School labs, makers and hobby programmers want to learn how a robot arm moves without buying an industrial one. They need a small 3D-printed desktop robot arm, driven by hobby servos, with a two-finger gripper. It picks small parts off a desk, carries them without tipping them, and sets them down under commands from a PC.

It stands free on an ordinary desk, indoors and dry, and runs for minutes at a time under supervision. Users build and repair it with hand tools. It is a cheap product, so cost weighs heavily in each choice.

The maker is a small workshop with printers and ordinary bench tools. It can call on local firms for cutting, machining, moulding and sheet work, and on the usual catalogues for hardware and electronics.

| Need | Target or limit |
|---|---|
| Volume | 20 a year |
| Payload | 100 g anywhere in reach |
| Reach, base axis to fingertips | at least 300 mm |
| Turn about the base | at least 160° |
| Gripper opening | at least 40 mm |
| Lowest pick | a 25 mm cube standing on the desk |
| Load kept level | within 3° everywhere, loaded |
| Knock | 8 N down on a fingertip breaks nothing |
| Footprint of base and electronics, without plugs and leads | 320 × 280 mm |
| Mass, complete | at most 1.5 kg |
| Power | 6 V bench supply with crocodile clips, at most 50 W |
| Commands | USB from a PC |
| Stop | a PC command or a pulled USB plug cuts motor power |

## Design

## What 100 g costs at each joint

I start with two 120 mm links and a gripper about 98 mm long. With the upper arm leaning 77° and the forearm drooping 12°, the tips stand 234 + 98 = 332 mm from the base axis.

A standard hobby servo gives 0.33 N m steadily and 1.0 N m at stall. I estimate the wrist and gripper at 36 g, the forearm at 13 g and the upper arm at 25 g.

The wrist must resist 0.98 N × 97 mm plus the gripper's own weight, about 0.11 N m. An 8 N knock there makes 0.78 N m. With the links stretched right out, the knock tilts the base with 8 × 0.33 = 2.6 N m.

## Keeping motors off the arm

| Choice | Alternative | Why it loses |
|---|---|---|
| Elbow servo on the turret, working through a crank and rod | Servo at the elbow | The shoulder would carry its own 0.21, the elbow's 0.17 and the servo's 0.06 N m: over 0.33 |
| Wrist levelled by two parallelograms | Micro servo at the wrist | 0.05 N m rated against 0.11 needed |
| The same | Standard servo at the wrist | Four standard servos and the gripper's draw 10.7 A at stall: 64 W |
| Ball bearing under the turret | Turret carried on the servo's spline | 2.6 N m across 3.8 mm of spline is almost 700 N |

With the crank on the shoulder axis, the elbow servo sets the forearm's angle to the ground. The shoulder then lifts only what hangs at the elbow: 0.165 kg × 9.81 × 0.119 m, plus 0.015 for the upper arm, makes 0.21 N m. The elbow needs 0.136 kg × 9.81 × 0.12 m, about 0.17 N m with the forearm. Both stay under 0.33.

The crank and the forearm's tail are 50 mm long. The levelling offsets are 45 mm behind the shoulder and 30 mm above the elbow.

## Parallelograms that run out of lever

The rear rod's lever is 45 × cos(lean), only 7.0 mm at 81°. The upper rod's is 30 × cos(droop), 9.3 mm at 72°. The desk pick needs both angles at once, at the lowest, outermost corner, and 100 g then tilts by an estimated 5.6°. That is over the 3° allowed and stays open. To stay level there, the ear must turn up 23° about the shoulder and the apex lean forward 28°, each with its partner pin; the shortest levers become 45 × cos 58° = 24 mm and 30 × cos 44° = 22 mm. Clearances must be worked out again.

To get there, both levelling rods have bars flush with their eyes on the side away from the upper arm. The controller keeps lean minus droop between −70° and 65°, so the drive rod keeps at least 17 mm of lever.

## Two servos on one shoulder axis

The servos face each other across the turret. Each lies on four tapered pegs in its ears' holes, which take the torque, and a frame-shaped plate keeps it there. A 4 × 32 mm steel pin in the central lug carries arm and crank. The horns are screwed to the links and slide on their splines with 0.4 mm of float, so the servos take no thrust.

The near plate's screws start inside the turret. A straight driver reaches them through two hexagonal holes in the far cheek; flange nuts then fill those holes and hold the far plate. The price is that the far plate must come off before the near servo can come out.

## A base that turns without bending its servo

The base servo stands shaft up in the drum. A 6805 bearing, 25 × 37 × 7 mm, spreads the knock over about 31 mm between balls, some 85 N. Push fits let it centre on the shaft before the cap and disc clamp its rings. A one-way key clocks disc and turret.

The drum is screwed to an MDF board that lies loose on the desk. With a board 250 mm across and the tips 332 mm out, an 8 N knock would make 8 × 0.2 = 1.6 N m and could lift the board's other edge. So the board measures 275 × 280 mm and the controller stops the tips at 305 mm. Over the nearer edge, 137.5 mm out, payload and gripper tip it with about 0.2 N m; the board alone resists with 0.87 kg × 9.81 × 0.1375 m = 1.2 N m. Knock and load make about 9 × 0.1675 = 1.5 N m, against the whole base's 1.3 kg × 9.81 × 0.1375 m = 1.8 N m.

## Pivots that neither bind nor wobble

A screw turning directly in PLA either clamps the link or works loose. Here a 4 mm brass tube stands tight in a 3.97 mm reamed hole of one link, and the other link turns on it in a 4.03 mm hole. The screw clamps the tube against a brass insert, leaving 0.3 mm of end play at the rods and the wrist. Rods and wrist need nine bushes with the fingers; one 30.5 mm tube carries forearm and triangle together.

## Enough squeeze from a 9 g servo

Driving a finger one to one would give each pad 0.05 / 2 / 0.034 = 0.73 N. At a friction of 0.7 the pair would hold 1.0 N, which is just the payload. An 8-tooth pinion on a 32-tooth sector gives four times the torque. Less 15% loss, that is 2.5 N per pad and 3.5 N held. The fingers' 41° takes 164° of servo travel. Geared sectors make the second finger follow the first.

## Materials and processes at twenty a year

No mould pays at this volume, and owners can print spares.

| Pieces | Material | Process | What it asks of the shape |
|---|---|---|---|
| Drum, bearing housing, hub, disc, turret, servo plates | PLA | filament printing | bearing seat on a top face; support in the turret's windows |
| Upper arm, crank, rods, triangle, forearm, wrist bracket | PLA | filament printing, pivot holes reamed | laid so that the main bending runs along the layers |
| Gripper body, lower plate, fingers, pinion | PLA | filament printing | teeth upright; fingers and pinion solid |
| Bushes, elbow tube | brass C260 | sawn tube, bushes faced | length sets the end play |
| Board | MDF | sawn and drilled | rectangle, its front corners still to be cut back |
| Electronics carrier | plywood | laser-cut | flat outline |
| Finger pads | NBR rubber | laser-cut, glued | flat, 1 mm |

Servos, horns, bearing, pin, screws, inserts and electronics are bought.

## Power, leads and the stop

An Arduino Uno takes commands and its own 5 V from USB. A relay feeds the servo rail only while the Uno holds it in, so a stop command or a pulled plug opens it. Three standard servos and the small one draw 3 × 2.5 + 0.7 = 8.2 A if all start together. That would overload breadboard contacts, so power runs in soldered bus wires, with a resettable fuse for each servo; the contacts carry signals only.

The gripper's lead is tied along forearm and drive rod. Free loops allow for the base's turn.

## Building upwards

Drum, base servo, hub, bearing and cap go together in plain view, then disc and turret. Upper arm and crank follow with the shoulder pin, then the near servo and the far one. Forearm, triangle and rods come next, then wrist bracket and upper rod. The gripper is built aside and hangs from two screws. Each servo is centred before its spline enters the horn.

## Check against the brief

| Target | Verdict |
|---|---|
| 20 a year | Met: no piece needs a mould |
| 100 g payload | Met by calculation: shoulder 0.21 and elbow 0.17 of 0.33 N m; grip 3.5 N against 0.98 N |
| Reach 300 mm | Met: 305 mm, where the controller stops the tips; the links alone would reach 332 mm |
| Turn 160° | Met: 180° |
| Opening 40 mm | Met: 45 mm with the present fingers; to be measured again on links |
| 25 mm cube | Met beyond the board's sides, but not past its corners, where the wrist would meet the board: the fingers' undersides reach 18 mm over the desk. The lowered wrist stands 156 mm out, less 5 mm for its eye, so it clears the board's front edge by 13 mm and its side edges by 11 mm; a board 250 mm across would leave 26 mm at the sides, and its corners would block less of the turn, but it could tip. Instead the front corners must be cut back and the tipping worked out again |
| Level within 3° | Missed at the lowest, outermost corner: an estimated 5.6° nose-down with 100 g. Estimated within 2° up to 65° lean and 45° droop; to be tested |
| 8 N knock | To be tested: about 30 MPa in the levelling rods at their shortest levers, 11 MPa in the finger. With the payload's share it can also push the shoulder and elbow servos past their 1.0 N m stall (8 × 0.12 = 0.96 N m from the knock alone). At the shoulder that makes up to 0.96 + 0.21 = 1.17 N m: the servo's maker must confirm that the gears stand it, or a slipping coupling must protect them |
| Footprint | Met: about 285 × 280 mm, as the USB socket overhangs the board; the board is sawn no wider than 280 mm |
| 1.5 kg | To be weighed: 440 g arm, 130 g electronics and 870 g board make 1440 g before the new finger links |
| 6 V, 50 W | Met: 8.2 A × 6 V = 49 W by the catalogue; as stall currents vary, the supply's limit must be set to 8.3 A |
| USB | Met: the Uno's own socket takes the commands |
| Stop | Met, but there are no brakes, so the arm sinks |
| Hand tools | Met: drivers, pliers and a soldering iron for inserts and bus wires; printed spares also need the two reamers |
| Minutes at a time | Not shown: 0.21 N m is under the steady 0.33, but the servos' heat in their PLA seats must be measured over such a run |
| Low cost | Not costed: parts, printing and bought-in work must be priced before release |

Other shortcomings remain. Things under about 20 mm high stay out of reach. The pads are parallel only when shut; on a 40 mm part each stands some 36° off, so wide round parts can slip out and a part held off centre can swing: for these, carrying without tipping is missed. The fingertips must ride on parallel links, which add weight, and the pads' size must be found by test. The controller gets no position feedback.

Three changes are not yet in the model that follows, and all hold up its release:

1. Re-pin the levelling, then measure its tilt.
2. Rebuild the fingers, measure their opening and squeeze, then knock them and carry round and lopsided parts.
3. Cut back the board's front corners, once the tipping sum allows it.

The base must also be knocked with the tips at 305 mm before release.

design.py (build123d, millimetres) builds the pieces and their assembly, and ends with product, the parts list, where each made piece names the folder of its shop programs. Its other words: bodies: what moves as one, the first standing still; joins: how the copies of a body hold; joints: a tree, each at 0 in the pose drawn; loops: pins that close a linkage; couples: gears, screws, belts and cables; cables: drawn only; order: each copy with the way it comes from, and how far; show: about six seconds of the product at work; in_place: wound, tied or threaded where it sits; yearly: how many are made in a year; spec: the ratings, loads, sizes and flows of such a product; drives: what moves each axis; tools: tool points with their payload. Part 1 of 3:

FILE: design.py
"""Printed desktop arm: three standard servos, a parallelogram-levelled wrist and a geared two-finger gripper."""

import math

from build123d import *


BASE_TURN = 17  # the sheet's axis from back to front, from the arm's plane
LEAN = 6  # upper arm, forward of upright
DROOP = 42  # forearm and crank, below level

# Travel
LEAN_BACK, LEAN_OUT = -35, 81
DROOP_HIGH, DROOP_LOW = -15, 72

# Linkage; heights count from the top of the sheet, y from the arm's middle plane
SHOULDER_Z = 92
UPPER_L = 120
FORE_L = 120
CRANK_L = 50
EAR_L = 45
APEX_H = 30

# Screws and pivots
PILOT = 2.5  # M3 thread-forming screw in PLA
CLEAR = 3.4
HEAD_D, HEAD_H, HEAD_LAND = 5.6, 1.65, 0.35
SINK_R = HEAD_D / 2 + HEAD_LAND
BUSH_D, BUSH_BORE = 4, 3.1  # drawn brass tube
SHORT_BUSH_L, LONG_BUSH_L, TUBE_L = 6, 12.5, 30.5
PIVOT_HOLE, BUSH_HOLE = 4.03, 3.97  # reamed: to run on tube or pin, and to grip the tube
MOUTH = 0.3  # their lead-in
INSERT_D, INSERT_L, INSERT_WELL = 4, 4, 5
GAP = 0.2  # between two links
END_PLAY = 0.1  # under a pivot screw's head
HEAD_OVER_BUSH = HEAD_H - (BUSH_BORE - 3) / 2
LINK_T, ROD_T, ROD_W, EYE_D = 4, 5, 8, 9.6
GROOVE_W, GROOVE_DEEP = 3, 0.8
EDGE = 0.6
LEAD_IN = 0.4
PIN_D, PIN_L = 4, 32  # shoulder pin, trapped between the two horns
NUT_FLATS, NUT_FLANGE_D, NUT_FLANGE_T, NUT_CONE_H, NUT_H = 5.5, 8, 0.7, 0.6, 4
PUSH_FIT = 0.2
WIRE = 1.2  # one core of a servo's lead

# Standard servo: z = 0 under the ears, the lead at +x
SERVO_L, SERVO_W, SERVO_AX = 40.4, 20, 10.1
SERVO_UP, SERVO_DOWN = 10, 26.7
SERVO_EARS, SERVO_EAR_T = 54.5, 2.5
SERVO_HX, SERVO_HY, SERVO_HOLE = 49.5, 10, 4.4
EAR_RIB_W, EAR_RIB_H = 1.6, 1.2  # a tapering rib on the gear side of each ear
SERVO_COLLAR, SERVO_COLLAR_H, SERVO_COVER = 13, 1.6, 10
SERVO_SPLINE, SERVO_SPLINE_H, SERVO_TEETH = 5.9, 3.8, 25
SERVO_MID = SERVO_AX - SERVO_L / 2
SERVO_TOP = SERVO_UP + SERVO_COLLAR_H + SERVO_SPLINE_H
SERVO_LEAD_Z = 4 - SERVO_DOWN
SERVO_SCREWS = [(SERVO_MID + x, y) for x in (-18, 18) for y in (-7.8, 7.8)]
GROMMET_H, GROMMET_W = 2.4, 7
EAR_HOLES = [(SERVO_MID + x, y) for x in (-SERVO_HX / 2, SERVO_HX / 2) for y in (-SERVO_HY / 2, SERVO_HY / 2)]
PEG_H, PEG_TIP = 2, 3.8  # tapered pegs fill the ears' holes and take the servo's torque
WINDOW_L, WINDOW_W = SERVO_L + 0.5, SERVO_W + 0.5
LEAD_ROOM_L, LEAD_ROOM_W = GROMMET_H + WIRE + 0.5, 3 * WIRE + 0.8  # passes the grommet with its lead folded flat
HORN_CAP = 1.2  # over the spline's end
HORN_REACH, HORN_T, HORN_TIP, HORN_HUB = 10, 2, 5, 8.3  # double horn, trimmed
HORN_HOLES = [(x, 0) for x in (HORN_TIP / 2 - HORN_REACH, HORN_REACH - HORN_TIP / 2)]
HORN_SCREW_D, HORN_SCREW_L, HORN_PILOT = 2.2, 8, 1.7
HORN_PILOT_DEEP = HORN_SCREW_L - HORN_T + 1
HORN_FLOAT = 0.4  # each horn is screwed to its link and slides on the spline, so that the servo takes no thrust
HORN_TOP = SERVO_TOP + HORN_FLOAT + HORN_CAP

# Micro servo
MICRO_L, MICRO_W, MICRO_AX = 22.8, 12.2, 6.1
MICRO_UP, MICRO_DOWN = 6.8, 15.9
MICRO_EARS, MICRO_EAR_T, MICRO_HX = 32.3, 2.5, 27.8
MICRO_COLLAR, MICRO_COLLAR_H, MICRO_COVER = 11.6, 4, 5.6
MICRO_SPLINE, MICRO_SPLINE_H, MICRO_TEETH = 4.8, 3, 21
MICRO_MID = MICRO_AX - MICRO_L / 2
MICRO_TOP = MICRO_UP + MICRO_COLLAR_H + MICRO_SPLINE_H
MICRO_SCREWS = [(MICRO_MID + x, y) for x in (-9.8, 9.8) for y in (-4.5, 4.5)]
MICRO_EAR_HOLES = [(MICRO_MID + x, 0) for x in (-MICRO_HX / 2, MICRO_HX / 2)]
MICRO_REACH, MICRO_HORN_T, MICRO_TIP, MICRO_HUB = 8, 1.5, 3.2, 7.2
MICRO_PILOT = 1.5

# Sheet and drum
SHEET_L, SHEET_W, SHEET_T = 275, 280, 15  # wide enough to stand a knock on the fingertips
WOOD_PILOT, WOOD_PILOT_DEEP = 2, 13
DRUM_D, DRUM_H, DRUM_BORE = 83, 50, 77.6
DRUM_CONE_H, DRUM_TOP_D = 7, 80.4
FOOT_D, FOOT_T = 88, 3.6
LUG_R, LUG_D, LUG_ROOT = 47, 10, 22
LUGS = [(LUG_R, 0), (0, LUG_R), (-LUG_R, 0), (0, -LUG_R)]
NOTCH_W, NOTCH_H = 10, 5  # passes the base servo's plug

# Inside the drum
BASE_SERVO_TURN = 135
BASE_SERVO_Z = 27.4
BASE_PEGS, BASE_EAR_SCREWS = EAR_HOLES[::3], EAR_HOLES[1:3]
POST_L, POST_WALL, EAR_PILOT, EAR_PILOT_DEEP = 10, 2.6, 2.2, 9
BEARING_ID, BEARING_OD, BEARING_W, BEARING_Z = 25, 37, 7, 40.8
BEARING_TOP = BEARING_Z + BEARING_W
BEARING_SPLIT = 29  # between the rings
SEAT_D, HUB_D = BEARING_OD + PUSH_FIT, BEARING_ID - PUSH_FIT / 2  # push fits: the bearing centres on the servo's shaft, then screws clamp each ring endwise
ABUTMENT_D, SHOULDER_D, RING_LIP = 33, 28.4, 1.2
NIP = 0.2  # left between the two pieces that clamp a ring
HOUSING_D, SEAT_TOP, HOUSING_TOP = 44, BEARING_Z + 3, BEARING_TOP + RING_LIP
PILLAR_AT, PILLAR_D, PILLAR_PILOT_DEEP = 16, 8.4, 9
PILLARS = [(x, y) for x in (-PILLAR_AT, PILLAR_AT) for y in (-PILLAR_AT, PILLAR_AT)]
HUB_SCREWS = [(x, y) for x in (-4.6, 4.6) for y in (-8.3, 8.3)]
KEY_L, KEY_W, KEY_PROUD = 22, 7, 1.6  # on the hub: centres and clocks disc and turret

# Disc and turret
DISC_D, DISC_T = 76.6, 3
DISC_TOP = HOUSING_TOP + 0.4 + DISC_T
DISC_DOT_X, FLOOR_DOTS, DOT_D = 35, [(21, -14), (21, 14)], 1.6
TURRET_L, FLOOR_TOP, TURRET_TOP, CHEEK_R = 52, 56, 111, 14
FLOOR_T = FLOOR_TOP - DISC_TOP
CHEEK_IN, CHEEK_OUT = 25, 30
FLOOR_SCREWS = [(x, y) for x in (-19.5, 19.5) for y in (-21.5, 21.5)]
LUG_T, LUG_TOP_R, LUG_FOOT, LUG_BLEND = 8, 9, 15, 9
RIB_T, RIB_H = 4, 13
PAD_H, PAD_W = 1.1, 24.4  # on each cheek, under the servo's ears
EAR_RIB_ROOM = 0.7  # round the ears' ribs, so that the ears lie flat on the pad
SERVO_Y = CHEEK_OUT + PAD_H + SERVO_EAR_T
PLATE_W, PLATE_H, PLATE_T, PLATE_R = 38, 52, 4, 5
PLATE_SCREW_X, PLATE_BOSS_D = 16, 7
PLATE_BOSS_H = SERVO_Y - CHEEK_OUT - NIP  # the plate keeps the ears on their pegs
PLATE_Z = SHOULDER_Z + SERVO_MID
DRIVER_FLATS = NUT_FLATS + 0.3  # passes the near plate's screws and their driver, then holds the far plate's nuts
HORN_Y = SERVO_Y - HORN_TOP  # floor of the horn pockets

# Upper arm: z along it from the shoulder, flat front face at +x
ARM_FRONT, ARM_BACK = 7.5, -1.5
RAIL_OUT, RAIL_IN = 7, 4
CHANNEL_DEEP = 4  # a web joins the rails behind it, against twist
FOOT_NEAR, FOOT_FAR, FOOT_DROP = -10, 19.5, 5
FORK_SLOT, FORK_TOP, RAILS_FROM, RAILS_TO = LUG_T / 2 + GAP, 17, 25, 86
BRIDGE_TOP, GUSSET_FROM = 93, 70
PRONG_IN, PRONG_OUT, PRONG_R = 5.8, 9.8, 7
FAR_PRONG_BOSS, FAR_PRONG_IN, FAR_PRONG_OUT, FAR_PRONG_R = 16, 18, 22, 5.7
ELBOW_HEAD_Y, ELBOW_GAP = -14, 0.15
TUBE_DEEP = FAR_PRONG_OUT - INSERT_L - FAR_PRONG_BOSS
ROD_ROOM_X, ROD_ROOM_Y = -4.3, 15.7  # the rear rod passes the foot here at full lean

# Crank, rods and triangle
CRANK_IN, CRANK_HUB_W = FOOT_NEAR - GAP, 15
DRIVE_ROD_Y = CRANK_IN + GAP  # where it meets the crank
SLANT_LOW, SLANT_TOP = -7.7, -15.5  # the drive rod's near face, at its ends
SLANT = math.degrees(math.atan2(SLANT_LOW - SLANT_TOP, UPPER_L - 2 * EYE_D))
SHORT_DEEP = SHORT_BUSH_L + HEAD_OVER_BUSH - GAP - LINK_T - END_PLAY  # how deep a bush stands in the link that carries it
SEAT_L = SHORT_DEEP + INSERT_L
TRIANGLE_Y, TRIANGLE_BAR = 10, 5.6
LEVEL_Y = TRIANGLE_Y + LINK_T + GAP  # where the levelling rods meet triangle and wrist
REAR_ROD_W = 7.2
REAR_ROD_Y = LEVEL_Y + SEAT_L - ROD_T
EAR_Y = REAR_ROD_Y + ROD_T + GAP  # the ear's boss holds the rear rod clear of the servo's collar
JOG, JOG_FROM, JOG_TO = 3.8, 66, 92

# Forearm
FORE_T, FORE_H, FORE_HUB_D = 8, 9, 12
KNEE_FROM, KNEE_X, KNEE_RISE = 3, 25, 7.5
FORE_SLOPE = math.degrees(math.atan2(KNEE_RISE, FORE_L - KNEE_X))
SLOT_L, SLOT_W, SLOT_PITCH, SLOT_FIRST, SLOT_ROW = 3.6, 2, 13.6, 30, 1.7
TAIL_DEEP = LONG_BUSH_L + HEAD_OVER_BUSH - GAP - FORE_T - END_PLAY
WRIST_DEEP = FORE_T - INSERT_L

# Wrist and gripper, from the wrist pivot
BRACKET_Y = FORE_T / 2 + GAP
BRACKET_FAR = TRIANGLE_Y + LINK_T
WALL_FROM, WALL_TO, WALL_LOW, WALL_TOP = 5.8, 10, 12, 33
SHELF_TO, SHELF_NEAR, SHELF_T = 22.5, -9.5, 5
SHELF_SCREWS = [(17, -5), (17, 5)]
BODY_LOW, BODY_TOP, DECK_TOP = 15, 25, 19.5
TAIL_W, WAIST_FROM, WAIST_W = 17, 22, 26
BLOCK_FROM, BLOCK_TO, BLOCK_W = 33, 50.5, 34.6
SPARE_HOLES = [(27, -9.5), (27, 9.5)]
MICRO_X = 42.5
LOWER_Z, LOWER_T, LOWER_W = BODY_LOW - LONG_BUSH_L - HEAD_OVER_BUSH, 2.6, 29.4
POST_FROM, POST_TO, POST_W = 44, 52, 5
MODULE, FINGER_TEETH, BACKLASH = 1.25, 19, 0.15  # the wheels that time the fingers
DRIVE_MODULE, SECTOR_TEETH, PINION_TEETH, SHIFT = 1, 32, 8, 0.5  # the pinion's profile shift is in modules
PINION_HIGH, SECTOR_LOW = 0.7, 1.1  # the pinion's shortened tip and the sector's root, in modules
PINION_DISC_D, PINION_Z = 20.4, 5.1
FINGER_Y = MODULE * FINGER_TEETH / 2
PINION_Y = -MICRO_MID
MESH = DRIVE_MODULE * ((SECTOR_TEETH + PINION_TEETH) / 2 + SHIFT)
MESH_ANGLE = math.degrees(math.asin((FINGER_Y - PINION_Y) / MESH))
FINGER_X = MICRO_X + MESH * math.cos(math.radians(MESH_ANGLE))
FINGER_Z, FINGER_T, FINGER_TOP = 6.3, 5, BODY_LOW - GAP
BOSS_TOP = FINGER_Z - GAP
FINGER_OUTLINE = [(-1, 2.4), (26, 12.4), (38, 0.7), (32.3, -1.3), (24.5, 6.9), (1, -2.4)]
FINGER_SHUT, FINGER_OPEN = 19, 22
TIP_AT, TIP_L, TIP_T = (34.2, 0.45), 5.5, 1  # rubber facing, let into each fingertip
MICRO_Z = BODY_TOP + MICRO_EAR_T
MICRO_HORN_Z = MICRO_Z - MICRO_TOP - HORN_CAP
PINION_GAP, PINION_ACCESS_D = 0.5, 4.6  # under the body; through the lower plate, to the horn's screw

# Electronics
CARRIER_AT, CARRIER_TURN = (-144, -38), -4
CARRIER_L, CARRIER_W, CARRIER_T, CARRIER_R = 84, 112, 4, 3
CARRIER_SCREWS = [(74, 12), (74, 44)]
UNO_AT, UNO_L, UNO_W, PCB_T = (0.5, 3), 68.6, 53.3, 1.6
UNO_HOLES = [(14, 2.5), (66.1, 35.5)]
UNO_SCREWS = [(UNO_AT[0] + x, UNO_AT[1] + y) for x, y in UNO_HOLES]
SPACER_H = 2
PITCH, HEADER_H = 2.54, 8.5
HEADERS = {"high": (30.2, 50.8, 10), "low": (54.6, 50.8, 8), "power": (36.8, 2.5, 8), "analog": (57.2, 2.5, 6)}  # x, y, pins
USB_Y, USB_W, USB_H, USB_OUT = 38.1, 12, 11, 6.3
SHELL_W, SHELL_H = 8, 7.3  # USB-B
BREAD_L, BREAD_W, BREAD_T, BREAD_Y = 83, 55, 9, 84.5
BREAD_COLUMNS, BREAD_HOLE = 30, 1
CONTACT_GRIP = 0.03
BREAD_ROWS = [1.5, 2.5, 3.5, 4.5, 5.5]  # in pitches from the middle
PLUS_RAIL, MINUS_RAIL = -8, -9
PLUG_COLUMNS, PLUG_ROW, PLUG_H = [10, 15, 20, 25], -3.5, 14
FEEDS_AT, FEED_H = [(5, PLUS_RAIL), (1, MINUS_RAIL)], 4  # anchors of the two bus wires
BARE_PIN, BUS_D, FEED_D = 1.6, 1.4, 2  # pins stand so far out of the breadboard, to be soldered
FUSE_L, FUSE_W, FUSE_T = 4.6, 3.2, 1.2  # size 1812
FERRITE_D, FERRITE_L, USB_CABLE_D = 13, 20, 4
RELAY_AT, RELAY_L, RELAY_W = (-40, 1), 43, 17
EXTENSION_L, BOOT_L, JAW_L = 28, 32, 17
TIE_W, TIE_T = 1.8, 0.8
TAIL_TIE, FORE_TIES, ROD_TIES = -28, [19, 70], [35, 38]

LOW = (Align.CENTER, Align.CENTER, Align.MIN)
HIGH = (Align.CENTER, Align.CENTER, Align.MAX)
CORNER = (Align.MIN, Align.MIN, Align.MIN)
OVER = Rot(180, 0, 0)


def near(y):
    """The side plane at y, seen from -y: its x and y are the piece's x and z."""
    return Plane((0, y, 0), x_dir=(1, 0, 0), z_dir=(0, -1, 0))


def facing(x, y, z, way):
    """A place whose z axis points along +y (way 1) or -y (way -1)."""
    return Plane((x, y, z), x_dir=(1, 0, 0), z_dir=(0, way, 0)).location


def level(z):
    return Plane.XY.offset(z)


def bar(a, b, width):
    """A bar with round ends about a and b."""
    run = Vector(b) - Vector(a)
    with Locations(Vector(a) + run / 2):
        SlotCenterToCenter(run.length, width, rotation=math.degrees(math.atan2(run.Y, run.X)))


def outline(*points):
    """A polygon through the points, whichever way they run round."""
    area = sum(a[0] * b[1] - a[1] * b[0] for a, b in zip(points, points[1:] + points[:1]))
    return points if area > 0 else points[::-1]


def rims(part, axis):
    """The outer edges of the two end faces along the axis."""
    faces = part.faces().filter_by(GeomType.PLANE).filter_by(axis).group_by(axis)
    return [edge for face in faces[0] + faces[-1] for edge in face.outer_wire().edges()]


def bore(place, d, depth, mouth=LEAD_IN):
    """A hole with a chamfered mouth."""
    with Locations(place):
        Cylinder(d / 2, depth, align=HIGH, mode=Mode.SUBTRACT)
        Cone(d / 2, d / 2 + mouth, mouth, align=HIGH, mode=Mode.SUBTRACT)


def sunk(place, d, depth):
    """A hole that takes a countersunk M3 head flush."""
    bore(place, d, depth, SINK_R - d / 2)


def running(place, depth, mouth=MOUTH):
    """A reamed hole through a link, with a lead-in at both ends."""
    bore(place, PIVOT_HOLE, depth, mouth)
    bore(place * Pos(0, 0, -depth) * OVER, PIVOT_HOLE, MOUTH, MOUTH)


def pivot(place, depth):
    """A hole that runs on a brass bush and takes the head of its screw."""
    running(place, depth, SINK_R - PIVOT_HOLE / 2)


def bush_seat(place, thick, deep):
    """Grips a bush this deep, against an insert that is melted in from the other side, flush with the face or with the floor of a well."""
    bore(place, BUSH_HOLE, thick, MOUTH)
    if (well := round(thick - deep - INSERT_L, 3)) > 0:
        with Locations(place * Pos(0, 0, -thick)):
            Cylinder(INSERT_WELL / 2, well, align=LOW, mode=Mode.SUBTRACT)


def slot(left, right, floor, mouth, mode=Mode.SUBTRACT):
    """A slot whose mouth is chamfered."""
    throat = mouth - math.copysign(EDGE, mouth - floor)
    Polygon(*outline((left, floor), (right, floor), (right, throat), (right + EDGE, mouth), (left - EDGE, mouth), (left, throat)), align=None, mode=mode)


def peg(place):
    with Locations(place):
        Cone(SERVO_HOLE / 2, PEG_TIP / 2, PEG_H, align=LOW)


def ear_ribs(servo, grow=0, mode=Mode.ADD):
    """The ribs of a standard servo that stands at this place: highest at its case, they run out at the ears' tips."""
    tip, case, top = SERVO_EARS / 2, SERVO_L / 2, SERVO_EAR_T + EAR_RIB_H + grow
    with BuildSketch() as ribs:
        Polygon((-tip, 0), (tip, 0), (tip, SERVO_EAR_T + grow), (case, top), (-case, top), (-tip, SERVO_EAR_T + grow), align=None)
    extrude(servo * Pos(SERVO_MID, 0, 0) * Plane.XZ.location * ribs.sketch, amount=EAR_RIB_W / 2 + grow, both=True, mode=mode)


def ease(builder, axis, end):
    """Chamfers the mouth of the widest opening in the flat face of that rank along the axis."""
    faces = builder.faces().filter_by(GeomType.PLANE).filter_by(axis).group_by(axis)[end]
    chamfer(max((wire for face in faces for wire in face.inner_wires()), key=lambda wire: wire.length).edges(), LEAD_IN)


def horn_shape(reach, hub, tip, grow=0):
    with BuildSketch() as horn:
        Circle(hub / 2 + grow)
        end, root, half = reach - tip / 2, 0.4 * hub + grow, tip / 2 + grow
        Polygon((-end, -half), (0, -root), (end, -half), (end, half), (0, root), (-end, half), align=None)
        with Locations((-end, 0), (end, 0)):
            Circle(half)
    return horn.sketch


def horn_pocket(floor, deep):
    """Locates a horn on this plane; two pilots take its screws."""
    extrude(floor * horn_shape(HORN_REACH, HORN_HUB, HORN_TIP, PUSH_FIT), amount=deep, dir=floor.z_dir, mode=Mode.SUBTRACT)
    for x, y in HORN_HOLES:
        bore(floor.location * Pos(x, y), HORN_PILOT, HORN_PILOT_DEEP, MOUTH)


def gear_shape(module, teeth, angles, high=1, low=1.25, shift=0):
    """A wheel with involute teeth of 20 degrees at these angles; a sector, if they don't go all round."""
    pitch, pressure, step = module * teeth / 2, math.radians(20), 360 / teeth
    base, root, tip = pitch * math.cos(pressure), pitch - (low - shift) * module, pitch + (high + shift) * module
    involute = lambda a: math.tan(a) - a
    thick = module * (math.pi / 2 + 2 * shift * math.tan(pressure)) - BACKLASH
    half = lambda r: thick / (2 * pitch) + involute(pressure) - involute(math.acos(min(base / r, 1)))
    flank = [(r * math.cos(half(r)), r * math.sin(half(r))) for r in [root - 0.5] + [base + (tip - base) * k / 4 for k in range(5)]]
    other = [(x, -y) for x, y in flank]
    with BuildSketch() as tooth:
        with BuildLine():
            Polyline(flank[1], flank[0], other[0], other[1])
            Spline(*other[1:])
            ThreePointArc(other[-1], (tip, 0), flank[-1])
            Spline(*flank[:0:-1])
        make_face()
    with BuildSketch() as wheel:
        if len(angles) == teeth:
            Circle(root)
        else:
            with BuildLine():
                arc = CenterArc((0, 0), root, angles[0] - step / 2, len(angles) * step)
                Polyline(arc @ 1, (0, 0), arc @ 0)
            make_face()
        add([Rot(0, 0, angle) * tooth.sketch for angle in angles])
    return wheel.sketch


# ---------------------------------------------------------------- base


def make_mounting_sheet():
    with BuildPart() as sheet:
        Box(SHEET_L, SHEET_W, SHEET_T, align=HIGH)
        with Locations(*SHEET_PILOTS):
            Hole(WOOD_PILOT / 2, WOOD_PILOT_DEEP)
    return sheet.part


def housing_outline():
    with BuildSketch() as ring:
        Circle(HOUSING_D / 2)
        with Locations(*PILLARS):
            Circle(PILLAR_D / 2)
        Circle(ABUTMENT_D / 2, mode=Mode.SUBTRACT)
    return ring.sketch


def make_base_drum():
    with BuildPart() as drum:
        with BuildSketch() as foot:
            Circle(FOOT_D / 2)
            with PolarLocations(0, len(LUGS)):
                root, flank = LUG_R - LUG_D * 0.6, LUG_D / 2 * math.sqrt(0.5)
                Polygon((root, -LUG_ROOT / 2), (LUG_R + flank, -flank), (LUG_R + flank, flank), (root, LUG_ROOT / 2), align=None)
            with Locations(*LUGS):
                Circle(LUG_D / 2)
        extrude(amount=FOOT_T)
        with BuildSketch(Plane.XZ):
            Polygon((DRUM_BORE / 2, FOOT_T), (DRUM_D / 2, FOOT_T), (DRUM_D / 2, DRUM_H - DRUM_CONE_H), (DRUM_TOP_D / 2, DRUM_H),
                    (DRUM_BORE / 2 + 0.3, DRUM_H), (DRUM_BORE / 2, DRUM_H - 0.3), align=None)
        revolve(axis=Axis.Z)
        for x, y in LUGS:
            sunk(Pos(x, y, FOOT_T), CLEAR, FOOT_T)
        inside = Rot(0, 0, BASE_SERVO_TURN)
        floor = Plane(inside * Pos(0, 0, FOOT_T))
        with BuildSketch(floor):  # two walls beside the servo carry the bearing
            add(housing_outline())
            Rectangle(HOUSING_D, WINDOW_W, mode=Mode.SUBTRACT)
        extrude(amount=SEAT_TOP - FOOT_T)
        bore(Pos(0, 0, SEAT_TOP), SEAT_D, SEAT_TOP - BEARING_Z)
        with BuildSketch(Plane(inside * Plane.YZ.location)):  # lead-in for the servo
            slot(-WINDOW_W / 2, WINDOW_W / 2, BEARING_Z, SEAT_TOP, Mode.ADD)
        extrude(amount=HOUSING_D / 2, both=True, mode=Mode.SUBTRACT)
        for x, y in PILLARS:
            bore(inside * Pos(x, y, SEAT_TOP), PILOT, PILLAR_PILOT_DEEP)
        with BuildSketch(floor):  # a post under each ear
            with Locations((SERVO_MID, 0)):
                Rectangle(WINDOW_L + 2 * POST_L, WINDOW_W + 2 * POST_WALL)
            Circle(DRUM_BORE / 2 + 1, mode=Mode.INTERSECT)
        extrude(amount=BASE_SERVO_Z - FOOT_T)
        with BuildSketch(Plane(inside)):  # room for the servo, its grommet and its lead
            with Locations((SERVO_MID, 0)):
                Rectangle(WINDOW_L, WINDOW_W)
            with Locations((SERVO_AX, 0)):
                Rectangle(2 * (GROMMET_H + PUSH_FIT), GROMMET_W + 2 * PUSH_FIT)
                Rectangle(2 * POST_L + 1, LEAD_ROOM_W)
        extrude(amount=BASE_SERVO_Z, mode=Mode.SUBTRACT)
        for x, y in BASE_PEGS:
            peg(inside * Pos(x, y, BASE_SERVO_Z))
        for x, y in BASE_EAR_SCREWS:
            bore(inside * Pos(x, y, BASE_SERVO_Z), EAR_PILOT, EAR_PILOT_DEEP, MOUTH)
        with Locations(inside * Pos(DRUM_BORE / 2, 0, FOOT_T)):  # way out for its lead
            Box(10, NOTCH_W, NOTCH_H, align=LOW, mode=Mode.SUBTRACT)
    return drum.part


def make_bearing_housing():
    """Centres on the outer ring and clamps it into the drum's seat."""
    high = HOUSING_TOP - SEAT_TOP - NIP
    with BuildPart() as housing:
        extrude(housing_outline(), amount=high)
        bore(OVER, SEAT_D, high - RING_LIP)
        for x, y in PILLARS:
            sunk(Pos(x, y, high), CLEAR, high)
    return housing.part


def key_shape(grow=0):
    """Round in front and square behind, so that it fits one way only."""
    with BuildSketch() as key:
        Rectangle(KEY_L + 2 * grow, KEY_W + 2 * grow)
        front, back = key.vertices().group_by(Axis.X)[::-1]
        fillet(front, KEY_W / 2 - 0.5 + grow)
        fillet(back, EDGE + grow)
    return key.sketch


def make_turntable_hub():
    """Stands in the inner ring from below, on the base servo's horn."""
    low, top, hub = BEARING_Z - RING_LIP, BEARING_TOP - NIP, HUB_D / 2
    with BuildPart() as part:
        with BuildSketch(Plane.XZ):
            Polygon((0, low), (SHOULDER_D / 2, low), (SHOULDER_D / 2, BEARING_Z), (hub, BEARING_Z), (hub, top - LEAD_IN), (hub - LEAD_IN, top), (0, top), align=None)
        revolve(axis=Axis.Z)
        extrude(level(top) * key_shape(), amount=DISC_TOP + KEY_PROUD - top)
        chamfer(part.faces().sort_by(Axis.Z)[-1].edges(), LEAD_IN)
        horn_pocket(Plane((0, 0, BASE_SERVO_Z + HORN_TOP), x_dir=(1, 0, 0), z_dir=(0, 0, -1)), BASE_SERVO_Z + HORN_TOP - low)
        ease(part, Axis.Z, 0)
        for x, y in HUB_SCREWS:
            bore(Pos(x, y, top), PILOT, top - low, MOUTH)
    return part.part


def make_turntable_disc():
    under, rim, high = DISC_TOP - DISC_T, DISC_D / 2, DISC_TOP - BEARING_TOP
    with BuildPart() as disc:
        with BuildSketch(Plane.XZ):  # its boss clamps the inner ring onto the hub's flange
            Polygon((0, BEARING_TOP), (SHOULDER_D / 2, BEARING_TOP), (SHOULDER_D / 2, under), (rim, under), (rim, DISC_TOP - EDGE), (rim - EDGE, DISC_TOP), (0, DISC_TOP), align=None)
        revolve(axis=Axis.Z)
        extrude(level(BEARING_TOP) * key_shape(PUSH_FIT), amount=high, mode=Mode.SUBTRACT)
        ease(disc, Axis.Z, 0)
        with Locations((rim, 0, DISC_TOP)):  # index mark
            Box(4, 1.2, EDGE, align=HIGH, mode=Mode.SUBTRACT)
        with Locations((DISC_DOT_X, 0, DISC_TOP)):
            Hole(DOT_D / 2, EDGE)
        for x, y in HUB_SCREWS:  # under the turret
            sunk(Pos(x, y, DISC_TOP), CLEAR, high)
        with Locations(*[(x, y, DISC_TOP) for x, y in FLOOR_SCREWS]):
            Hole(INSERT_D / 2, DISC_T)
    return disc.part


# ---------------------------------------------------------------- turret


def make_turret():
    half, floor = TURRET_L / 2, FLOOR_TOP
    with BuildPart() as turret:
        with Locations((0, 0, DISC_TOP)):
            Box(TURRET_L, 2 * CHEEK_IN, FLOOR_T, align=LOW)
        for y in (-CHEEK_IN, CHEEK_OUT):
            with BuildSketch(near(y)) as cheek:
                with Locations((0, DISC_TOP)):
                    Rectangle(TURRET_L, TURRET_TOP - DISC_TOP, align=(Align.CENTER, Align.MIN))
                fillet(cheek.vertices().group_by(Axis.Y)[-1], CHEEK_R)
                if y > 0:  # the ear of the rear levelling rod
                    Polygon((-EAR_L - 2.4, SHOULDER_Z - 4.1), (-half, SHOULDER_Z - 17), (0, SHOULDER_Z), (-half + CHEEK_R - 4, TURRET_TOP - 0.6),
                            (-EAR_L - 1.9, SHOULDER_Z + 4.4), align=None)
                    with Locations((-EAR_L, SHOULDER_Z)):
                        Circle(EYE_D / 2)
            extrude(amount=CHEEK_OUT - CHEEK_IN)
        outer = turret.faces().filter_by(Axis.Y).sort_by(Axis.Y)[0]
        chamfer([e for e in outer.edges() if e.center().Z > floor], 1.2)
        with BuildSketch(near(LUG_T / 2)) as lug:  # central lug, blended into the floor
            Polygon((-LUG_FOOT, floor), (LUG_FOOT, floor), (LUG_TOP_R - 0.1, SHOULDER_Z + 1), (0.1 - LUG_TOP_R, SHOULDER_Z + 1), align=None)
            with Locations((0, floor)):
                Rectangle(TURRET_L, FLOOR_T, align=(Align.CENTER, Align.MAX))
            fillet(lug.vertices().group_by(Axis.Y)[1].sort_by(Axis.X)[1:3], LUG_BLEND)
            with Locations((0, SHOULDER_Z)):
                Circle(LUG_TOP_R)
        extrude(amount=LUG_T)
        with BuildSketch(near(RIB_T / 2)):  # its ribs
            Polygon((1 - half, floor), (half - 1, floor), (half - 1 - RIB_H, floor + RIB_H), (1 - half + RIB_H, floor + RIB_H), align=None)
        extrude(amount=RIB_T)
        for way in (-1, 1):
            with BuildSketch(Plane(facing(0, way * CHEEK_OUT, PLATE_Z, way))):  # pad under the ears
                RectangleRounded(PAD_W, SERVO_EARS, 2)
            extrude(amount=PAD_H)
            with Locations(facing(0, way * CHEEK_IN, PLATE_Z, way)):
                Box(WINDOW_W, WINDOW_L, CHEEK_OUT + PAD_H - CHEEK_IN, align=LOW, mode=Mode.SUBTRACT)
            ease(turret, Axis.Y, 0 if way < 0 else -1)
            ear_ribs(Plane((0, way * SERVO_Y, SHOULDER_Z), x_dir=(0, 0, 1), z_dir=(0, -way, 0)).location, EAR_RIB_ROOM, Mode.SUBTRACT)
            for z, x in EAR_HOLES:
                peg(facing(x, way * (CHEEK_OUT + PAD_H), SHOULDER_Z + z, way))
        for x in (-PLATE_SCREW_X, PLATE_SCREW_X):
            sunk(facing(x, -CHEEK_IN, PLATE_Z, 1), CLEAR, CHEEK_OUT - CHEEK_IN)
            far = facing(x, CHEEK_IN, PLATE_Z, 1)  # the driver's way to that screw; a flange nut closes it
            with BuildSketch(Plane(far)):
                RegularPolygon(DRIVER_FLATS / 2, 6, major_radius=False, rotation=30)
            extrude(amount=CHEEK_OUT - CHEEK_IN, mode=Mode.SUBTRACT)
            with Locations(far):
                Cylinder(NUT_FLANGE_D / 2 + PUSH_FIT, NUT_FLANGE_T, align=LOW, mode=Mode.SUBTRACT)
            with Locations(far * Pos(0, 0, NUT_FLANGE_T)):
                Cone(NUT_FLANGE_D / 2, NUT_FLATS / 2, NUT_CONE_H, align=LOW, mode=Mode.SUBTRACT)
        running(facing(0, -LUG_T / 2, SHOULDER_Z, -1), LUG_T)
        eye_boss(-EAR_L, SHOULDER_Z, EAR_Y, CHEEK_IN)
        bush_seat(facing(-EAR_L, EAR_Y, SHOULDER_Z, -1), CHEEK_OUT - EAR_Y, SHORT_DEEP)
        extrude(level(DISC_TOP) * key_shape(PUSH_FIT), amount=KEY_PROUD + LEAD_IN, mode=Mode.SUBTRACT)  # sits on the hub's key
        ease(turret, Axis.Z, 0)
        with Locations(*[(x, y, floor) for x, y in FLOOR_DOTS]):
            Hole(DOT_D / 2, EDGE)
        for x, y in FLOOR_SCREWS:
            sunk(Pos(x, y, floor), CLEAR, FLOOR_T)
    return turret.part


def servo_plate(hole):
    """Lies as the servo does: z = 0 on the ears, the lead at +x."""
    with BuildPart() as plate:
        with BuildSketch():
            RectangleRounded(PLATE_H, PLATE_W, PLATE_R)
        extrude(amount=-PLATE_T)
        chamfer(plate.faces().sort_by(Axis.Z)[0].edges(), 1)
        Box(WINDOW_L, WINDOW_W, PLATE_T, align=HIGH, mode=Mode.SUBTRACT)
        ease(plate, Axis.Z, -1)
        with Locations((0, -PLATE_SCREW_X, 1 - PLATE_T), (0, PLATE_SCREW_X, 1 - PLATE_T)):
            Cylinder(PLATE_BOSS_D / 2, PLATE_T - 1 + PLATE_BOSS_H, align=LOW)
        with Locations((SERVO_L / 2, 0, 0)):  # grommet and lead pass here
            Box(2 * (GROMMET_H + MOUTH), GROMMET_W + 2 * MOUTH, PLATE_T, align=HIGH, mode=Mode.SUBTRACT)
            Box(2 * LEAD_ROOM_L, LEAD_ROOM_W, PLATE_T, align=HIGH, mode=Mode.SUBTRACT)
        for y in (-PLATE_SCREW_X, PLATE_SCREW_X):
            bore(Pos(0, y, PLATE_BOSS_H), hole, PLATE_T + PLATE_BOSS_H, MOUTH)
    return plate.part


def make_servo_plate():
    return servo_plate(PILOT)


def make_far_servo_plate():  # its screws go in from outside
    return servo_plate(CLEAR)


# ---------------------------------------------------------------- links


def make_upper_arm():
    top, low, cheek = UPPER_L + PRONG_R, -FOOT_DROP - ARM_FRONT, FORE_T / 2 + ELBOW_GAP
    neck = UPPER_L - FORE_HUB_D / 2 - 1
    with BuildPart() as arm:
        with BuildSketch(Plane.YZ.offset(-ARM_FRONT)):  # seen from the front
            Polygon((FOOT_NEAR, low), (FOOT_FAR, low), (FOOT_FAR, FORK_TOP), (RAIL_OUT + 4, FORK_TOP + 4), (RAIL_OUT, RAILS_FROM), (RAIL_OUT, GUSSET_FROM),
                    (FAR_PRONG_OUT, RAILS_TO), (FAR_PRONG_OUT, top), (ELBOW_HEAD_Y, top), (ELBOW_HEAD_Y, neck), (-PRONG_OUT, BRIDGE_TOP),
                    (-PRONG_OUT, RAILS_TO + 2), (-RAIL_OUT, RAILS_TO), (-RAIL_OUT, RAILS_FROM), (FOOT_NEAR, RAILS_FROM - 3), align=None)
            slot(-FORK_SLOT, FORK_SLOT, FORK_TOP, low)  # fork over the turret's lug
            Polygon((RAIL_OUT, GUSSET_FROM + 3), (FAR_PRONG_OUT - 3.5, RAILS_TO - 0.5), (RAIL_OUT, RAILS_TO - 0.5), align=None, mode=Mode.SUBTRACT)
            Polygon((-PRONG_IN, BRIDGE_TOP), (PRONG_IN, BRIDGE_TOP), (PRONG_IN, neck - 2), (cheek, neck), (-cheek, neck), (-PRONG_IN, neck - 2),
                    align=None, mode=Mode.SUBTRACT)
            slot(-cheek, cheek, neck, top)  # for the forearm
            Polygon((PRONG_OUT, BRIDGE_TOP), (FAR_PRONG_IN, BRIDGE_TOP), (FAR_PRONG_IN, neck - 2), (FAR_PRONG_BOSS, neck), (PRONG_OUT, neck),
                    align=None, mode=Mode.SUBTRACT)
            slot(PRONG_OUT, FAR_PRONG_BOSS, neck, top)  # for the triangle
        extrude(amount=2 * ARM_FRONT)
        with BuildSketch(near(CHEEK_IN)):  # seen from the side
            Polygon((-ARM_FRONT, -FOOT_DROP), (ARM_FRONT, -FOOT_DROP), (ARM_FRONT, UPPER_L), (ARM_FRONT - 2 * PRONG_R + 0.1, UPPER_L - 1), (ARM_BACK - 1.5, BRIDGE_TOP),
                    (ARM_BACK, RAILS_TO), (ARM_BACK, RAILS_FROM), (-ARM_FRONT, FOOT_DROP), align=None)
            for x, z, r, way in ((0, -FOOT_DROP, ARM_FRONT, -1), (ARM_FRONT - PRONG_R, UPPER_L, PRONG_R, 1)):  # round ends, leaving the front at 45 degrees
                with Locations((x, z)):
                    Circle(r)
                    corner = r * math.sqrt(0.5)
                    Polygon(*outline((0, 0), (r, 0), (r, way * (2 * corner - r)), (corner, way * corner)), align=None)
        extrude(amount=2 * CHEEK_IN, mode=Mode.INTERSECT)
        with BuildSketch(level(BRIDGE_TOP)):  # bevel along the screw's boss
            Polygon((ARM_FRONT + PRONG_OUT + ELBOW_HEAD_Y, ELBOW_HEAD_Y), (ARM_FRONT, ELBOW_HEAD_Y), (ARM_FRONT, -PRONG_OUT), align=None)
        extrude(amount=top - BRIDGE_TOP, mode=Mode.SUBTRACT)
        with BuildSketch(Plane.YZ.offset(ARM_FRONT)):  # channel between the rails
            with Locations((0, (RAILS_FROM + RAILS_TO) / 2)):
                RectangleRounded(2 * RAIL_IN, RAILS_TO - RAILS_FROM - 1, 1)
        extrude(amount=-CHANNEL_DEEP, mode=Mode.SUBTRACT)
        with BuildSketch(near(FAR_PRONG_OUT)):  # the far prong is lower: the upper rod passes over it
            corner = FAR_PRONG_R * math.sqrt(0.5)
            with Locations((0, UPPER_L)):
                Polygon((0, 0), (corner, corner), (CHEEK_IN, 2 * corner - CHEEK_IN), (CHEEK_IN, PRONG_R), (-PRONG_R, PRONG_R),
                        (-PRONG_R, BRIDGE_TOP - UPPER_L), (ARM_BACK - 1.5, BRIDGE_TOP - UPPER_L), (0.1 - FAR_PRONG_R, -0.6), align=None)
                Circle(FAR_PRONG_R, mode=Mode.SUBTRACT)
        extrude(amount=FAR_PRONG_OUT - FAR_PRONG_BOSS + EDGE, mode=Mode.SUBTRACT)
        with BuildSketch(near(FAR_PRONG_IN)):  # the triangle dips in here at full lean
            Polygon((-PRONG_R, RAILS_TO), (ARM_BACK, RAILS_TO), (0, BRIDGE_TOP), (-PRONG_R, BRIDGE_TOP), align=None)
        extrude(amount=FAR_PRONG_IN - PRONG_OUT, mode=Mode.SUBTRACT)
        horn_pocket(Plane((0, HORN_Y, 0), x_dir=(0, 0, 1), z_dir=(0, 1, 0)), FOOT_FAR - HORN_Y)
        ease(arm, Axis.Y, -2)
        with BuildSketch(level(low)):  # room for the rear rod
            Polygon((-ARM_FRONT, ROD_ROOM_Y), (ROD_ROOM_X, ROD_ROOM_Y), (ROD_ROOM_X, HORN_Y), (ARM_BACK, HORN_Y), (ARM_BACK, FOOT_FAR), (-ARM_FRONT, FOOT_FAR), align=None)
        extrude(amount=RAILS_FROM - low, mode=Mode.SUBTRACT)
        running(facing(0, FOOT_NEAR, 0, -1), -FOOT_NEAR - FORK_SLOT)
        running(facing(0, FORK_SLOT, 0, -1), HORN_Y - FORK_SLOT)
        pivot(facing(0, ELBOW_HEAD_Y, UPPER_L, -1), -ELBOW_HEAD_Y - cheek)
        running(facing(0, cheek, UPPER_L, -1), PRONG_OUT - cheek)
        bush_seat(facing(0, FAR_PRONG_BOSS, UPPER_L, -1), FAR_PRONG_OUT - FAR_PRONG_BOSS, TUBE_DEEP)
    return arm.part


def make_crank():
    hub, outside = CRANK_HUB_W / 2, CRANK_IN - LINK_T
    with BuildPart() as crank:
        with BuildSketch(near(CRANK_IN)):
            Polygon((-CRANK_L, -EYE_D / 2), (-FOOT_DROP, -hub), (-FOOT_DROP, hub), (-CRANK_L, EYE_D / 2), align=None)
            with Locations((-CRANK_L, 0)):
                Circle(EYE_D / 2)
        extrude(amount=LINK_T)
        chamfer(crank.faces().sort_by(Axis.Y)[0].edges(), EDGE)
        with BuildSketch(near(CRANK_IN)):  # hub
            bar((-FOOT_DROP, 0), (FOOT_DROP, 0), CRANK_HUB_W)
        extrude(amount=FOOT_FAR + CRANK_IN)
        with BuildSketch(near(outside)):
            bar((EYE_D - CRANK_L, 0), (-HORN_REACH - 7, 0), GROOVE_W + 1)
        extrude(amount=-GROOVE_DEEP, mode=Mode.SUBTRACT)
        horn_pocket(near(-HORN_Y), FOOT_FAR - HORN_Y)
        ease(crank, Axis.Y, 0)
        running(facing(0, CRANK_IN, 0, 1), HORN_Y + CRANK_IN)
        pivot(facing(-CRANK_L, outside, 0, -1), LINK_T)
    return crank.part


def rod_outline(end, width=ROD_W, flush=False):
    """Two eyes and a bar. A levelling rod's bar is flush with its eyes on the left, away from the upper arm."""
    run = Vector(end)
    with BuildSketch() as rod:
        with Locations(Rot(0, 0, math.degrees(math.atan2(run.Y, run.X))) * Pos(run.length / 2, flush * (EYE_D - width) / 2)):
            Rectangle(run.length, width)
        with Locations((0, 0), end):
            Circle(EYE_D / 2)
    return rod.sketch


def long_edges(rod):
    """The outline of a bent rod, on both its sides."""
    return rod.edges().filter_by(lambda e: e.geom_type != GeomType.LINE or e.length > 1.1 * ROD_W)


def eye_boss(x, z, y0, y1):
    with Locations(facing(x, y0, z, 1)):
        Cylinder(EYE_D / 2 - EDGE, y1 - y0, align=LOW)


def make_drive_rod():
    path = [(SLANT_LOW, -EYE_D), (SLANT_LOW, EYE_D), (SLANT_TOP, UPPER_L - EYE_D), (SLANT_TOP, UPPER_L + EYE_D)]
    with BuildPart() as rod:
        extrude(near(0) * rod_outline((0, UPPER_L)), amount=-SLANT_TOP)
        with BuildSketch(Plane.YZ):  # it slants out from the crank to the forearm's tail
            Polygon(*outline(*path, *[(y + ROD_T, z) for y, z in reversed(path)]), align=None)
        extrude(amount=EYE_D, both=True, mode=Mode.INTERSECT)
        chamfer(long_edges(rod), LEAD_IN)
        eye_boss(0, 0, DRIVE_ROD_Y, SLANT_LOW + ROD_T)
        eye_boss(0, UPPER_L, SLANT_TOP, -BRACKET_Y)
        bush_seat(facing(0, DRIVE_ROD_Y, 0, -1), SLANT_LOW + ROD_T - DRIVE_ROD_Y, SHORT_DEEP)
        bush_seat(facing(0, -BRACKET_Y, UPPER_L, 1), -SLANT_TOP - BRACKET_Y, TAIL_DEEP)
    return rod.part


def make_rear_rod():
    with BuildPart() as rod:
        extrude(near(REAR_ROD_Y) * rod_outline((0, UPPER_L), REAR_ROD_W, flush=True), amount=-ROD_T)
        chamfer(rims(rod, Axis.Y), EDGE)
        eye_boss(0, UPPER_L, LEVEL_Y, REAR_ROD_Y + ROD_T)
        seat = facing(0, REAR_ROD_Y + ROD_T - LINK_T, 0, -1)
        with Locations(seat):
            Cylinder(SINK_R, ROD_T - LINK_T, align=LOW, mode=Mode.SUBTRACT)
        pivot(seat, LINK_T)
        bush_seat(facing(0, LEVEL_Y, UPPER_L, -1), SEAT_L, SHORT_DEEP)
    return rod.part


def make_upper_rod():
    first, last = LEVEL_Y + JOG, LEVEL_Y
    path = [(-EYE_D, first), (JOG_FROM, first), (JOG_TO, last), (FORE_L + EYE_D, last)]
    with BuildPart() as rod:
        extrude(near(LEVEL_Y) * rod_outline((FORE_L, 0), flush=True), amount=-JOG - ROD_T)
        with BuildSketch():  # the sideways step
            Polygon(*path, *[(x, y + ROD_T) for x, y in reversed(path)], align=None)
        extrude(amount=EYE_D, both=True, mode=Mode.INTERSECT)
        chamfer(long_edges(rod), LEAD_IN)
        with BuildSketch(near(first)):
            bar((EYE_D, (EYE_D - ROD_W) / 2), (JOG_FROM - GROOVE_W, (EYE_D - ROD_W) / 2), GROOVE_W)
        extrude(amount=-GROOVE_DEEP, mode=Mode.SUBTRACT)
        eye_boss(0, 0, LEVEL_Y, first + ROD_T)
        eye_boss(FORE_L, 0, LEVEL_Y, LEVEL_Y + SEAT_L)
        bush_seat(facing(0, LEVEL_Y, 0, -1), JOG + ROD_T, SHORT_DEEP)
        bush_seat(facing(FORE_L, LEVEL_Y, 0, -1), SEAT_L, SHORT_DEEP)
    return rod.part


def make_triangle():
    corners = [(0, 0), (-EAR_L, 0), (0, APEX_H)]
    with BuildPart() as triangle:
        with BuildSketch(near(TRIANGLE_Y)):
            for a, b in zip(corners, corners[1:] + corners[:1]):
                bar(a, b, TRIANGLE_BAR)
            with Locations(*corners):
                Circle(EYE_D / 2)
        extrude(amount=-LINK_T)
        chamfer(rims(triangle, Axis.Y), LEAD_IN)
        eye_boss(0, 0, TRIANGLE_Y, FAR_PRONG_BOSS - GAP)
        running(facing(0, TRIANGLE_Y, 0, -1), FAR_PRONG_BOSS - GAP - TRIANGLE_Y)
        for x, z in corners[1:]:
            pivot(facing(x, TRIANGLE_Y, z, -1), LINK_T)
    return triangle.part


def make_forearm():
    spine = [(-CRANK_L, 0), (KNEE_FROM, 0), (KNEE_X, KNEE_RISE), (FORE_L, 0)]
    with BuildPart() as forearm:
        with BuildSketch(near(FORE_T / 2)):
            with BuildLine() as line:
                FilletPolyline(*spine, radius=2 * FORE_H)
            trace(line_width=FORE_H)
            with Locations(spine[0], spine[-1]):
                Circle(EYE_D / 2 + 0.2)
            Circle(FORE_HUB_D / 2)
        extrude(amount=FORE_T)
        chamfer(rims(forearm, Axis.Y), 1)
        with BuildSketch(near(FORE_T / 2)):  # two staggered rows of slots
            with Locations(Pos(*spine[2]) * Rot(0, 0, -FORE_SLOPE)):
                with Locations(*[(SLOT_FIRST + k * SLOT_PITCH / 2, SLOT_ROW if k % 2 else -SLOT_ROW) for k in range(6)]):
                    SlotOverall(SLOT_L, SLOT_W)
        extrude(amount=FORE_T, mode=Mode.SUBTRACT)
        running(facing(0, -FORE_T / 2, 0, -1), FORE_T)
        pivot(facing(-CRANK_L, FORE_T / 2, 0, 1), FORE_T)
        bush_seat(facing(FORE_L, FORE_T / 2, 0, 1), FORE_T, WRIST_DEEP)
    return forearm.part


# ---------------------------------------------------------------- wrist and gripper


def make_wrist_bracket():
    eye, step = EYE_D / 2, APEX_H - EYE_D / 2 - 2
    with BuildPart() as bracket:
        with BuildSketch(near(BRACKET_FAR)):  # side plate
            Polygon((-eye, 0), (0, -eye), (WALL_TO, -eye + 2), (WALL_TO, step), (-eye, step), align=None)
            Circle(eye)
        extrude(amount=BRACKET_FAR - BRACKET_Y)
        with BuildSketch(near(BRACKET_FAR)):  # lug of the upper rod
            bar((0, step), (0, APEX_H), EYE_D)
            with Locations((0, step)):
                Rectangle(WALL_FROM, APEX_H - step, align=(Align.MIN, Align.MIN))
        extrude(amount=LINK_T)
        with BuildSketch(near(BRACKET_FAR)):  # front wall
            Polygon((WALL_FROM, WALL_LOW), (WALL_TO, WALL_LOW), (WALL_TO, WALL_TOP - 2), (WALL_TO - 2, WALL_TOP), (WALL_FROM, WALL_TOP), align=None)
        extrude(amount=BRACKET_FAR - SHELF_NEAR)
        with BuildSketch(level(BODY_TOP)) as shelf:
            Polygon((WALL_TO, SHELF_NEAR), (SHELF_TO, SHELF_NEAR), (SHELF_TO, -SHELF_NEAR), (SHELF_TO - SHELF_NEAR - BRACKET_FAR, BRACKET_FAR), (WALL_TO, BRACKET_FAR), align=None)
            fillet(shelf.vertices().group_by(Axis.X)[-1], 4)
        extrude(amount=SHELF_T)
        pivot(facing(0, BRACKET_FAR, 0, 1), BRACKET_FAR - BRACKET_Y)
        pivot(facing(0, TRIANGLE_Y, APEX_H, -1), LINK_T)
        for x, y in SHELF_SCREWS:
            sunk(Pos(x, y, BODY_TOP + SHELF_T), CLEAR, SHELF_T)
    return bracket.part


def finger_deck(back, front):
    """Plan of a plate that ends in an ear round each finger's pivot."""
    with BuildSketch() as deck:
        Polygon((back, -LOWER_W / 2), (FINGER_X - 8, -LOWER_W / 2), (FINGER_X - 1, -FINGER_Y - EYE_D / 2 + 0.2), (front, -FINGER_Y), (front, FINGER_Y),
                (FINGER_X - 1, FINGER_Y + EYE_D / 2 - 0.2), (FINGER_X - 8, LOWER_W / 2), (back, LOWER_W / 2), align=None)
        with Locations((FINGER_X, -FINGER_Y), (FINGER_X, FINGER_Y)):
            Circle(EYE_D / 2)
    return deck.sketch

def make_gripper_body():
    with BuildPart() as body:
        with BuildSketch(level(BODY_LOW)):
            for x0, x1, width in ((WALL_TO, WAIST_FROM, TAIL_W), (WAIST_FROM, BLOCK_FROM, WAIST_W), (BLOCK_FROM, BLOCK_TO, BLOCK_W)):
                with Locations((x0, 0)):
                    Rectangle(x1 - x0, width, align=(Align.MIN, Align.CENTER))
        extrude(amount=BODY_TOP - BODY_LOW)
        fillet(body.edges().filter_by(Axis.Z), 1)
        extrude(level(BODY_LOW) * finger_deck(BLOCK_TO, FINGER_X - 2), amount=DECK_TOP - BODY_LOW)
        with Locations((MICRO_X, 0, BODY_LOW)):
            Box(MICRO_W + 0.5, MICRO_L + 0.5, BODY_TOP - BODY_LOW, align=LOW, mode=Mode.SUBTRACT)
        ease(body, Axis.Z, -1)
        with Locations((MICRO_X, -MICRO_HX / 2, BODY_TOP), (MICRO_X, MICRO_HX / 2, BODY_TOP)):
            Hole(MICRO_PILOT / 2, 7)
        for x, y in SHELF_SCREWS + SPARE_HOLES:
            bore(Pos(x, y, BODY_TOP), PILOT, BODY_TOP - BODY_LOW, 0.3)
        with Locations((FINGER_X, -FINGER_Y, DECK_TOP), (FINGER_X, FINGER_Y, DECK_TOP)):  # for inserts
            Hole(INSERT_D / 2, DECK_TOP - BODY_LOW)
    return body.part


def make_lower_plate():
    with BuildPart() as plate:
        extrude(level(LOWER_Z) * finger_deck(WAIST_FROM, FINGER_X + 4), amount=LOWER_T)
        with Locations((FINGER_X, -FINGER_Y, LOWER_Z), (FINGER_X, FINGER_Y, LOWER_Z)):
            Cylinder(EYE_D / 2 - MOUTH, BOSS_TOP - LOWER_Z, align=LOW)
        with Locations((POST_FROM, -LOWER_W / 2, LOWER_Z)):  # bears on the body
            Box(POST_TO - POST_FROM, POST_W, BODY_LOW - LOWER_Z, align=CORNER)
        with Locations(*[(x, y, LOWER_Z) for x, y in SPARE_HOLES]):
            Hole(PILOT / 2, LOWER_T)
        with Locations((MICRO_X, PINION_Y, LOWER_Z)):  # reaches the pinion's screw
            Hole(PINION_ACCESS_D / 2, LOWER_T)
        for y in (-FINGER_Y, FINGER_Y):
            sunk(Pos(FINGER_X, y, LOWER_Z) * OVER, BUSH_HOLE, BOSS_TOP - LOWER_Z)
            bore(Pos(FINGER_X, y, BOSS_TOP), BUSH_HOLE, MOUTH, MOUTH)
    return plate.part


def fingertip(side):
    """The seat of a finger's rubber facing; z points at the other finger, square to it when they are shut."""
    return Pos(TIP_AT[0], side * TIP_AT[1], FINGER_Z + FINGER_T / 2) * Rot(0, 0, side * FINGER_SHUT) * Rot(side * 90, 0, 0)


def finger(side, *gears):
    """side: 1 far, -1 near."""
    with BuildPart() as part:
        for gear in gears:
            extrude(level(FINGER_Z) * gear, amount=FINGER_T, dir=(0, 0, 1))
        with BuildSketch(level(FINGER_Z)) as jaw:
            Polygon(*outline(*[(x, side * y) for x, y in FINGER_OUTLINE]), align=None)
            fillet(jaw.vertices(), EDGE)
        extrude(amount=FINGER_T)
        with Locations(fingertip(side)):
            Box(2 * TIP_L, FINGER_T, 2 * TIP_T, align=LOW, mode=Mode.SUBTRACT)
        fillet(part.edges().filter_by(Axis.Z).sort_by(Axis.X)[-1], MOUTH)
        with Locations((0, 0, FINGER_Z)):
            Cylinder(EYE_D / 2, FINGER_TOP - FINGER_Z, align=LOW)
        running(Pos(0, 0, FINGER_TOP), FINGER_TOP - FINGER_Z)
    return part.part


def make_far_finger():
    driven = [180 + MESH_ANGLE + (k + 0.5) * 360 / SECTOR_TEETH for k in range(-3, 3)]  # in mesh over all the servo's travel
    timing = [-90 + k * 360 / FINGER_TEETH for k in range(-1, 3)]
    with BuildSketch() as web:
        with BuildLine():
            arc = CenterArc((0, 0), MODULE * (FINGER_TEETH / 2 - 1.25), driven[-1], timing[0] + 360 - driven[-1])
            Polyline(arc @ 1, (0, 0), arc @ 0)
        make_face()
    return finger(1, gear_shape(DRIVE_MODULE, SECTOR_TEETH, driven, low=SECTOR_LOW), web.sketch, gear_shape(MODULE, FINGER_TEETH, timing))


def make_near_finger():
    return finger(-1, gear_shape(MODULE, FINGER_TEETH, [90 + (k + 0.5) * 360 / FINGER_TEETH for k in range(-3, 2)]))


def make_finger_pad():
    with BuildPart() as pad:
        with BuildSketch():
            RectangleRounded(TIP_L, FINGER_T, EDGE)
        extrude(amount=TIP_T)
    return pad.part


def make_pinion():
    disc, teeth = FINGER_Z + FINGER_T + 0.4, [MESH_ANGLE + k * 360 / PINION_TEETH for k in range(PINION_TEETH)]
    with BuildPart() as pinion:
        extrude(level(PINION_Z) * gear_shape(DRIVE_MODULE, PINION_TEETH, teeth, high=PINION_HIGH, shift=SHIFT), amount=disc - PINION_Z, dir=(0, 0, 1))
        with Locations((0, 0, disc)):
            Cylinder(PINION_DISC_D / 2, BODY_LOW - PINION_GAP - disc, align=LOW)
        extrude(level(MICRO_HORN_Z) * Rot(0, 0, 90) * horn_shape(MICRO_REACH, MICRO_HUB, MICRO_TIP, PUSH_FIT / 2), amount=BODY_LOW, dir=(0, 0, 1), mode=Mode.SUBTRACT)
        ease(pinion, Axis.Z, -1)
        Hole(1.2, BODY_LOW)
    return pinion.part


# ---------------------------------------------------------------- brass pivots


def make_short_bush():
    """A bush stands tight in one link and the other turns on it; the screw clamps it against an insert, metal to metal."""
    return make_ring(BUSH_BORE, BUSH_D, SHORT_BUSH_L)


def make_long_bush():
    return make_ring(BUSH_BORE, BUSH_D, LONG_BUSH_L)


def make_elbow_tube():
    return make_ring(BUSH_BORE, BUSH_D, TUBE_L)


def make_carrier():
    with BuildPart() as carrier:
        with BuildSketch():
            RectangleRounded(CARRIER_L, CARRIER_W, CARRIER_R, align=(Align.MIN, Align.MIN))
        extrude(amount=CARRIER_T)
        for x, y in CARRIER_SCREWS:
            sunk(Pos(x, y, CARRIER_T), CLEAR, CARRIER_T)
        for x, y in UNO_SCREWS:  # sunk from below
            sunk(Pos(x, y, 0) * Rot(180, 0, 0), CLEAR, CARRIER_T)
    return carrier.part


# ---------------------------------------------------------------- bought: servos


def servo_case(length, width, axis, up, down, ears, ear_t, collar, collar_h, cover, spline):
    mid = axis - length / 2
    with BuildPart() as case:
        with BuildSketch(level(-down)):
            with Locations((mid, 0)):
                RectangleRounded(length, width, width * 0.05)
        extrude(amount=up + down)
        for z in (0.5 * up, 0.25 * up - 0.75 * down):  # seams between lid, middle and floor
            with BuildSketch(level(z)):
                with Locations((mid, 0)):
                    Rectangle(length + 1, width + 1)
                    RectangleRounded(length - 0.4, width - 0.4, width * 0.04, mode=Mode.SUBTRACT)
            extrude(amount=0.25, mode=Mode.SUBTRACT)
        with BuildSketch():
            with Locations((mid, 0)):
                RectangleRounded(ears, width, width * 0.08)
        extrude(amount=ear_t)
        with BuildSketch(level(up)):
            Circle(collar / 2)
            with Locations((-collar / 2 - cover * 0.15, 0)):
                Circle(cover / 2)
        extrude(amount=collar_h)
        with Locations((0, 0, up + collar_h)):
            Hole(spline / 2 + 0.05, 2)
    return case.part
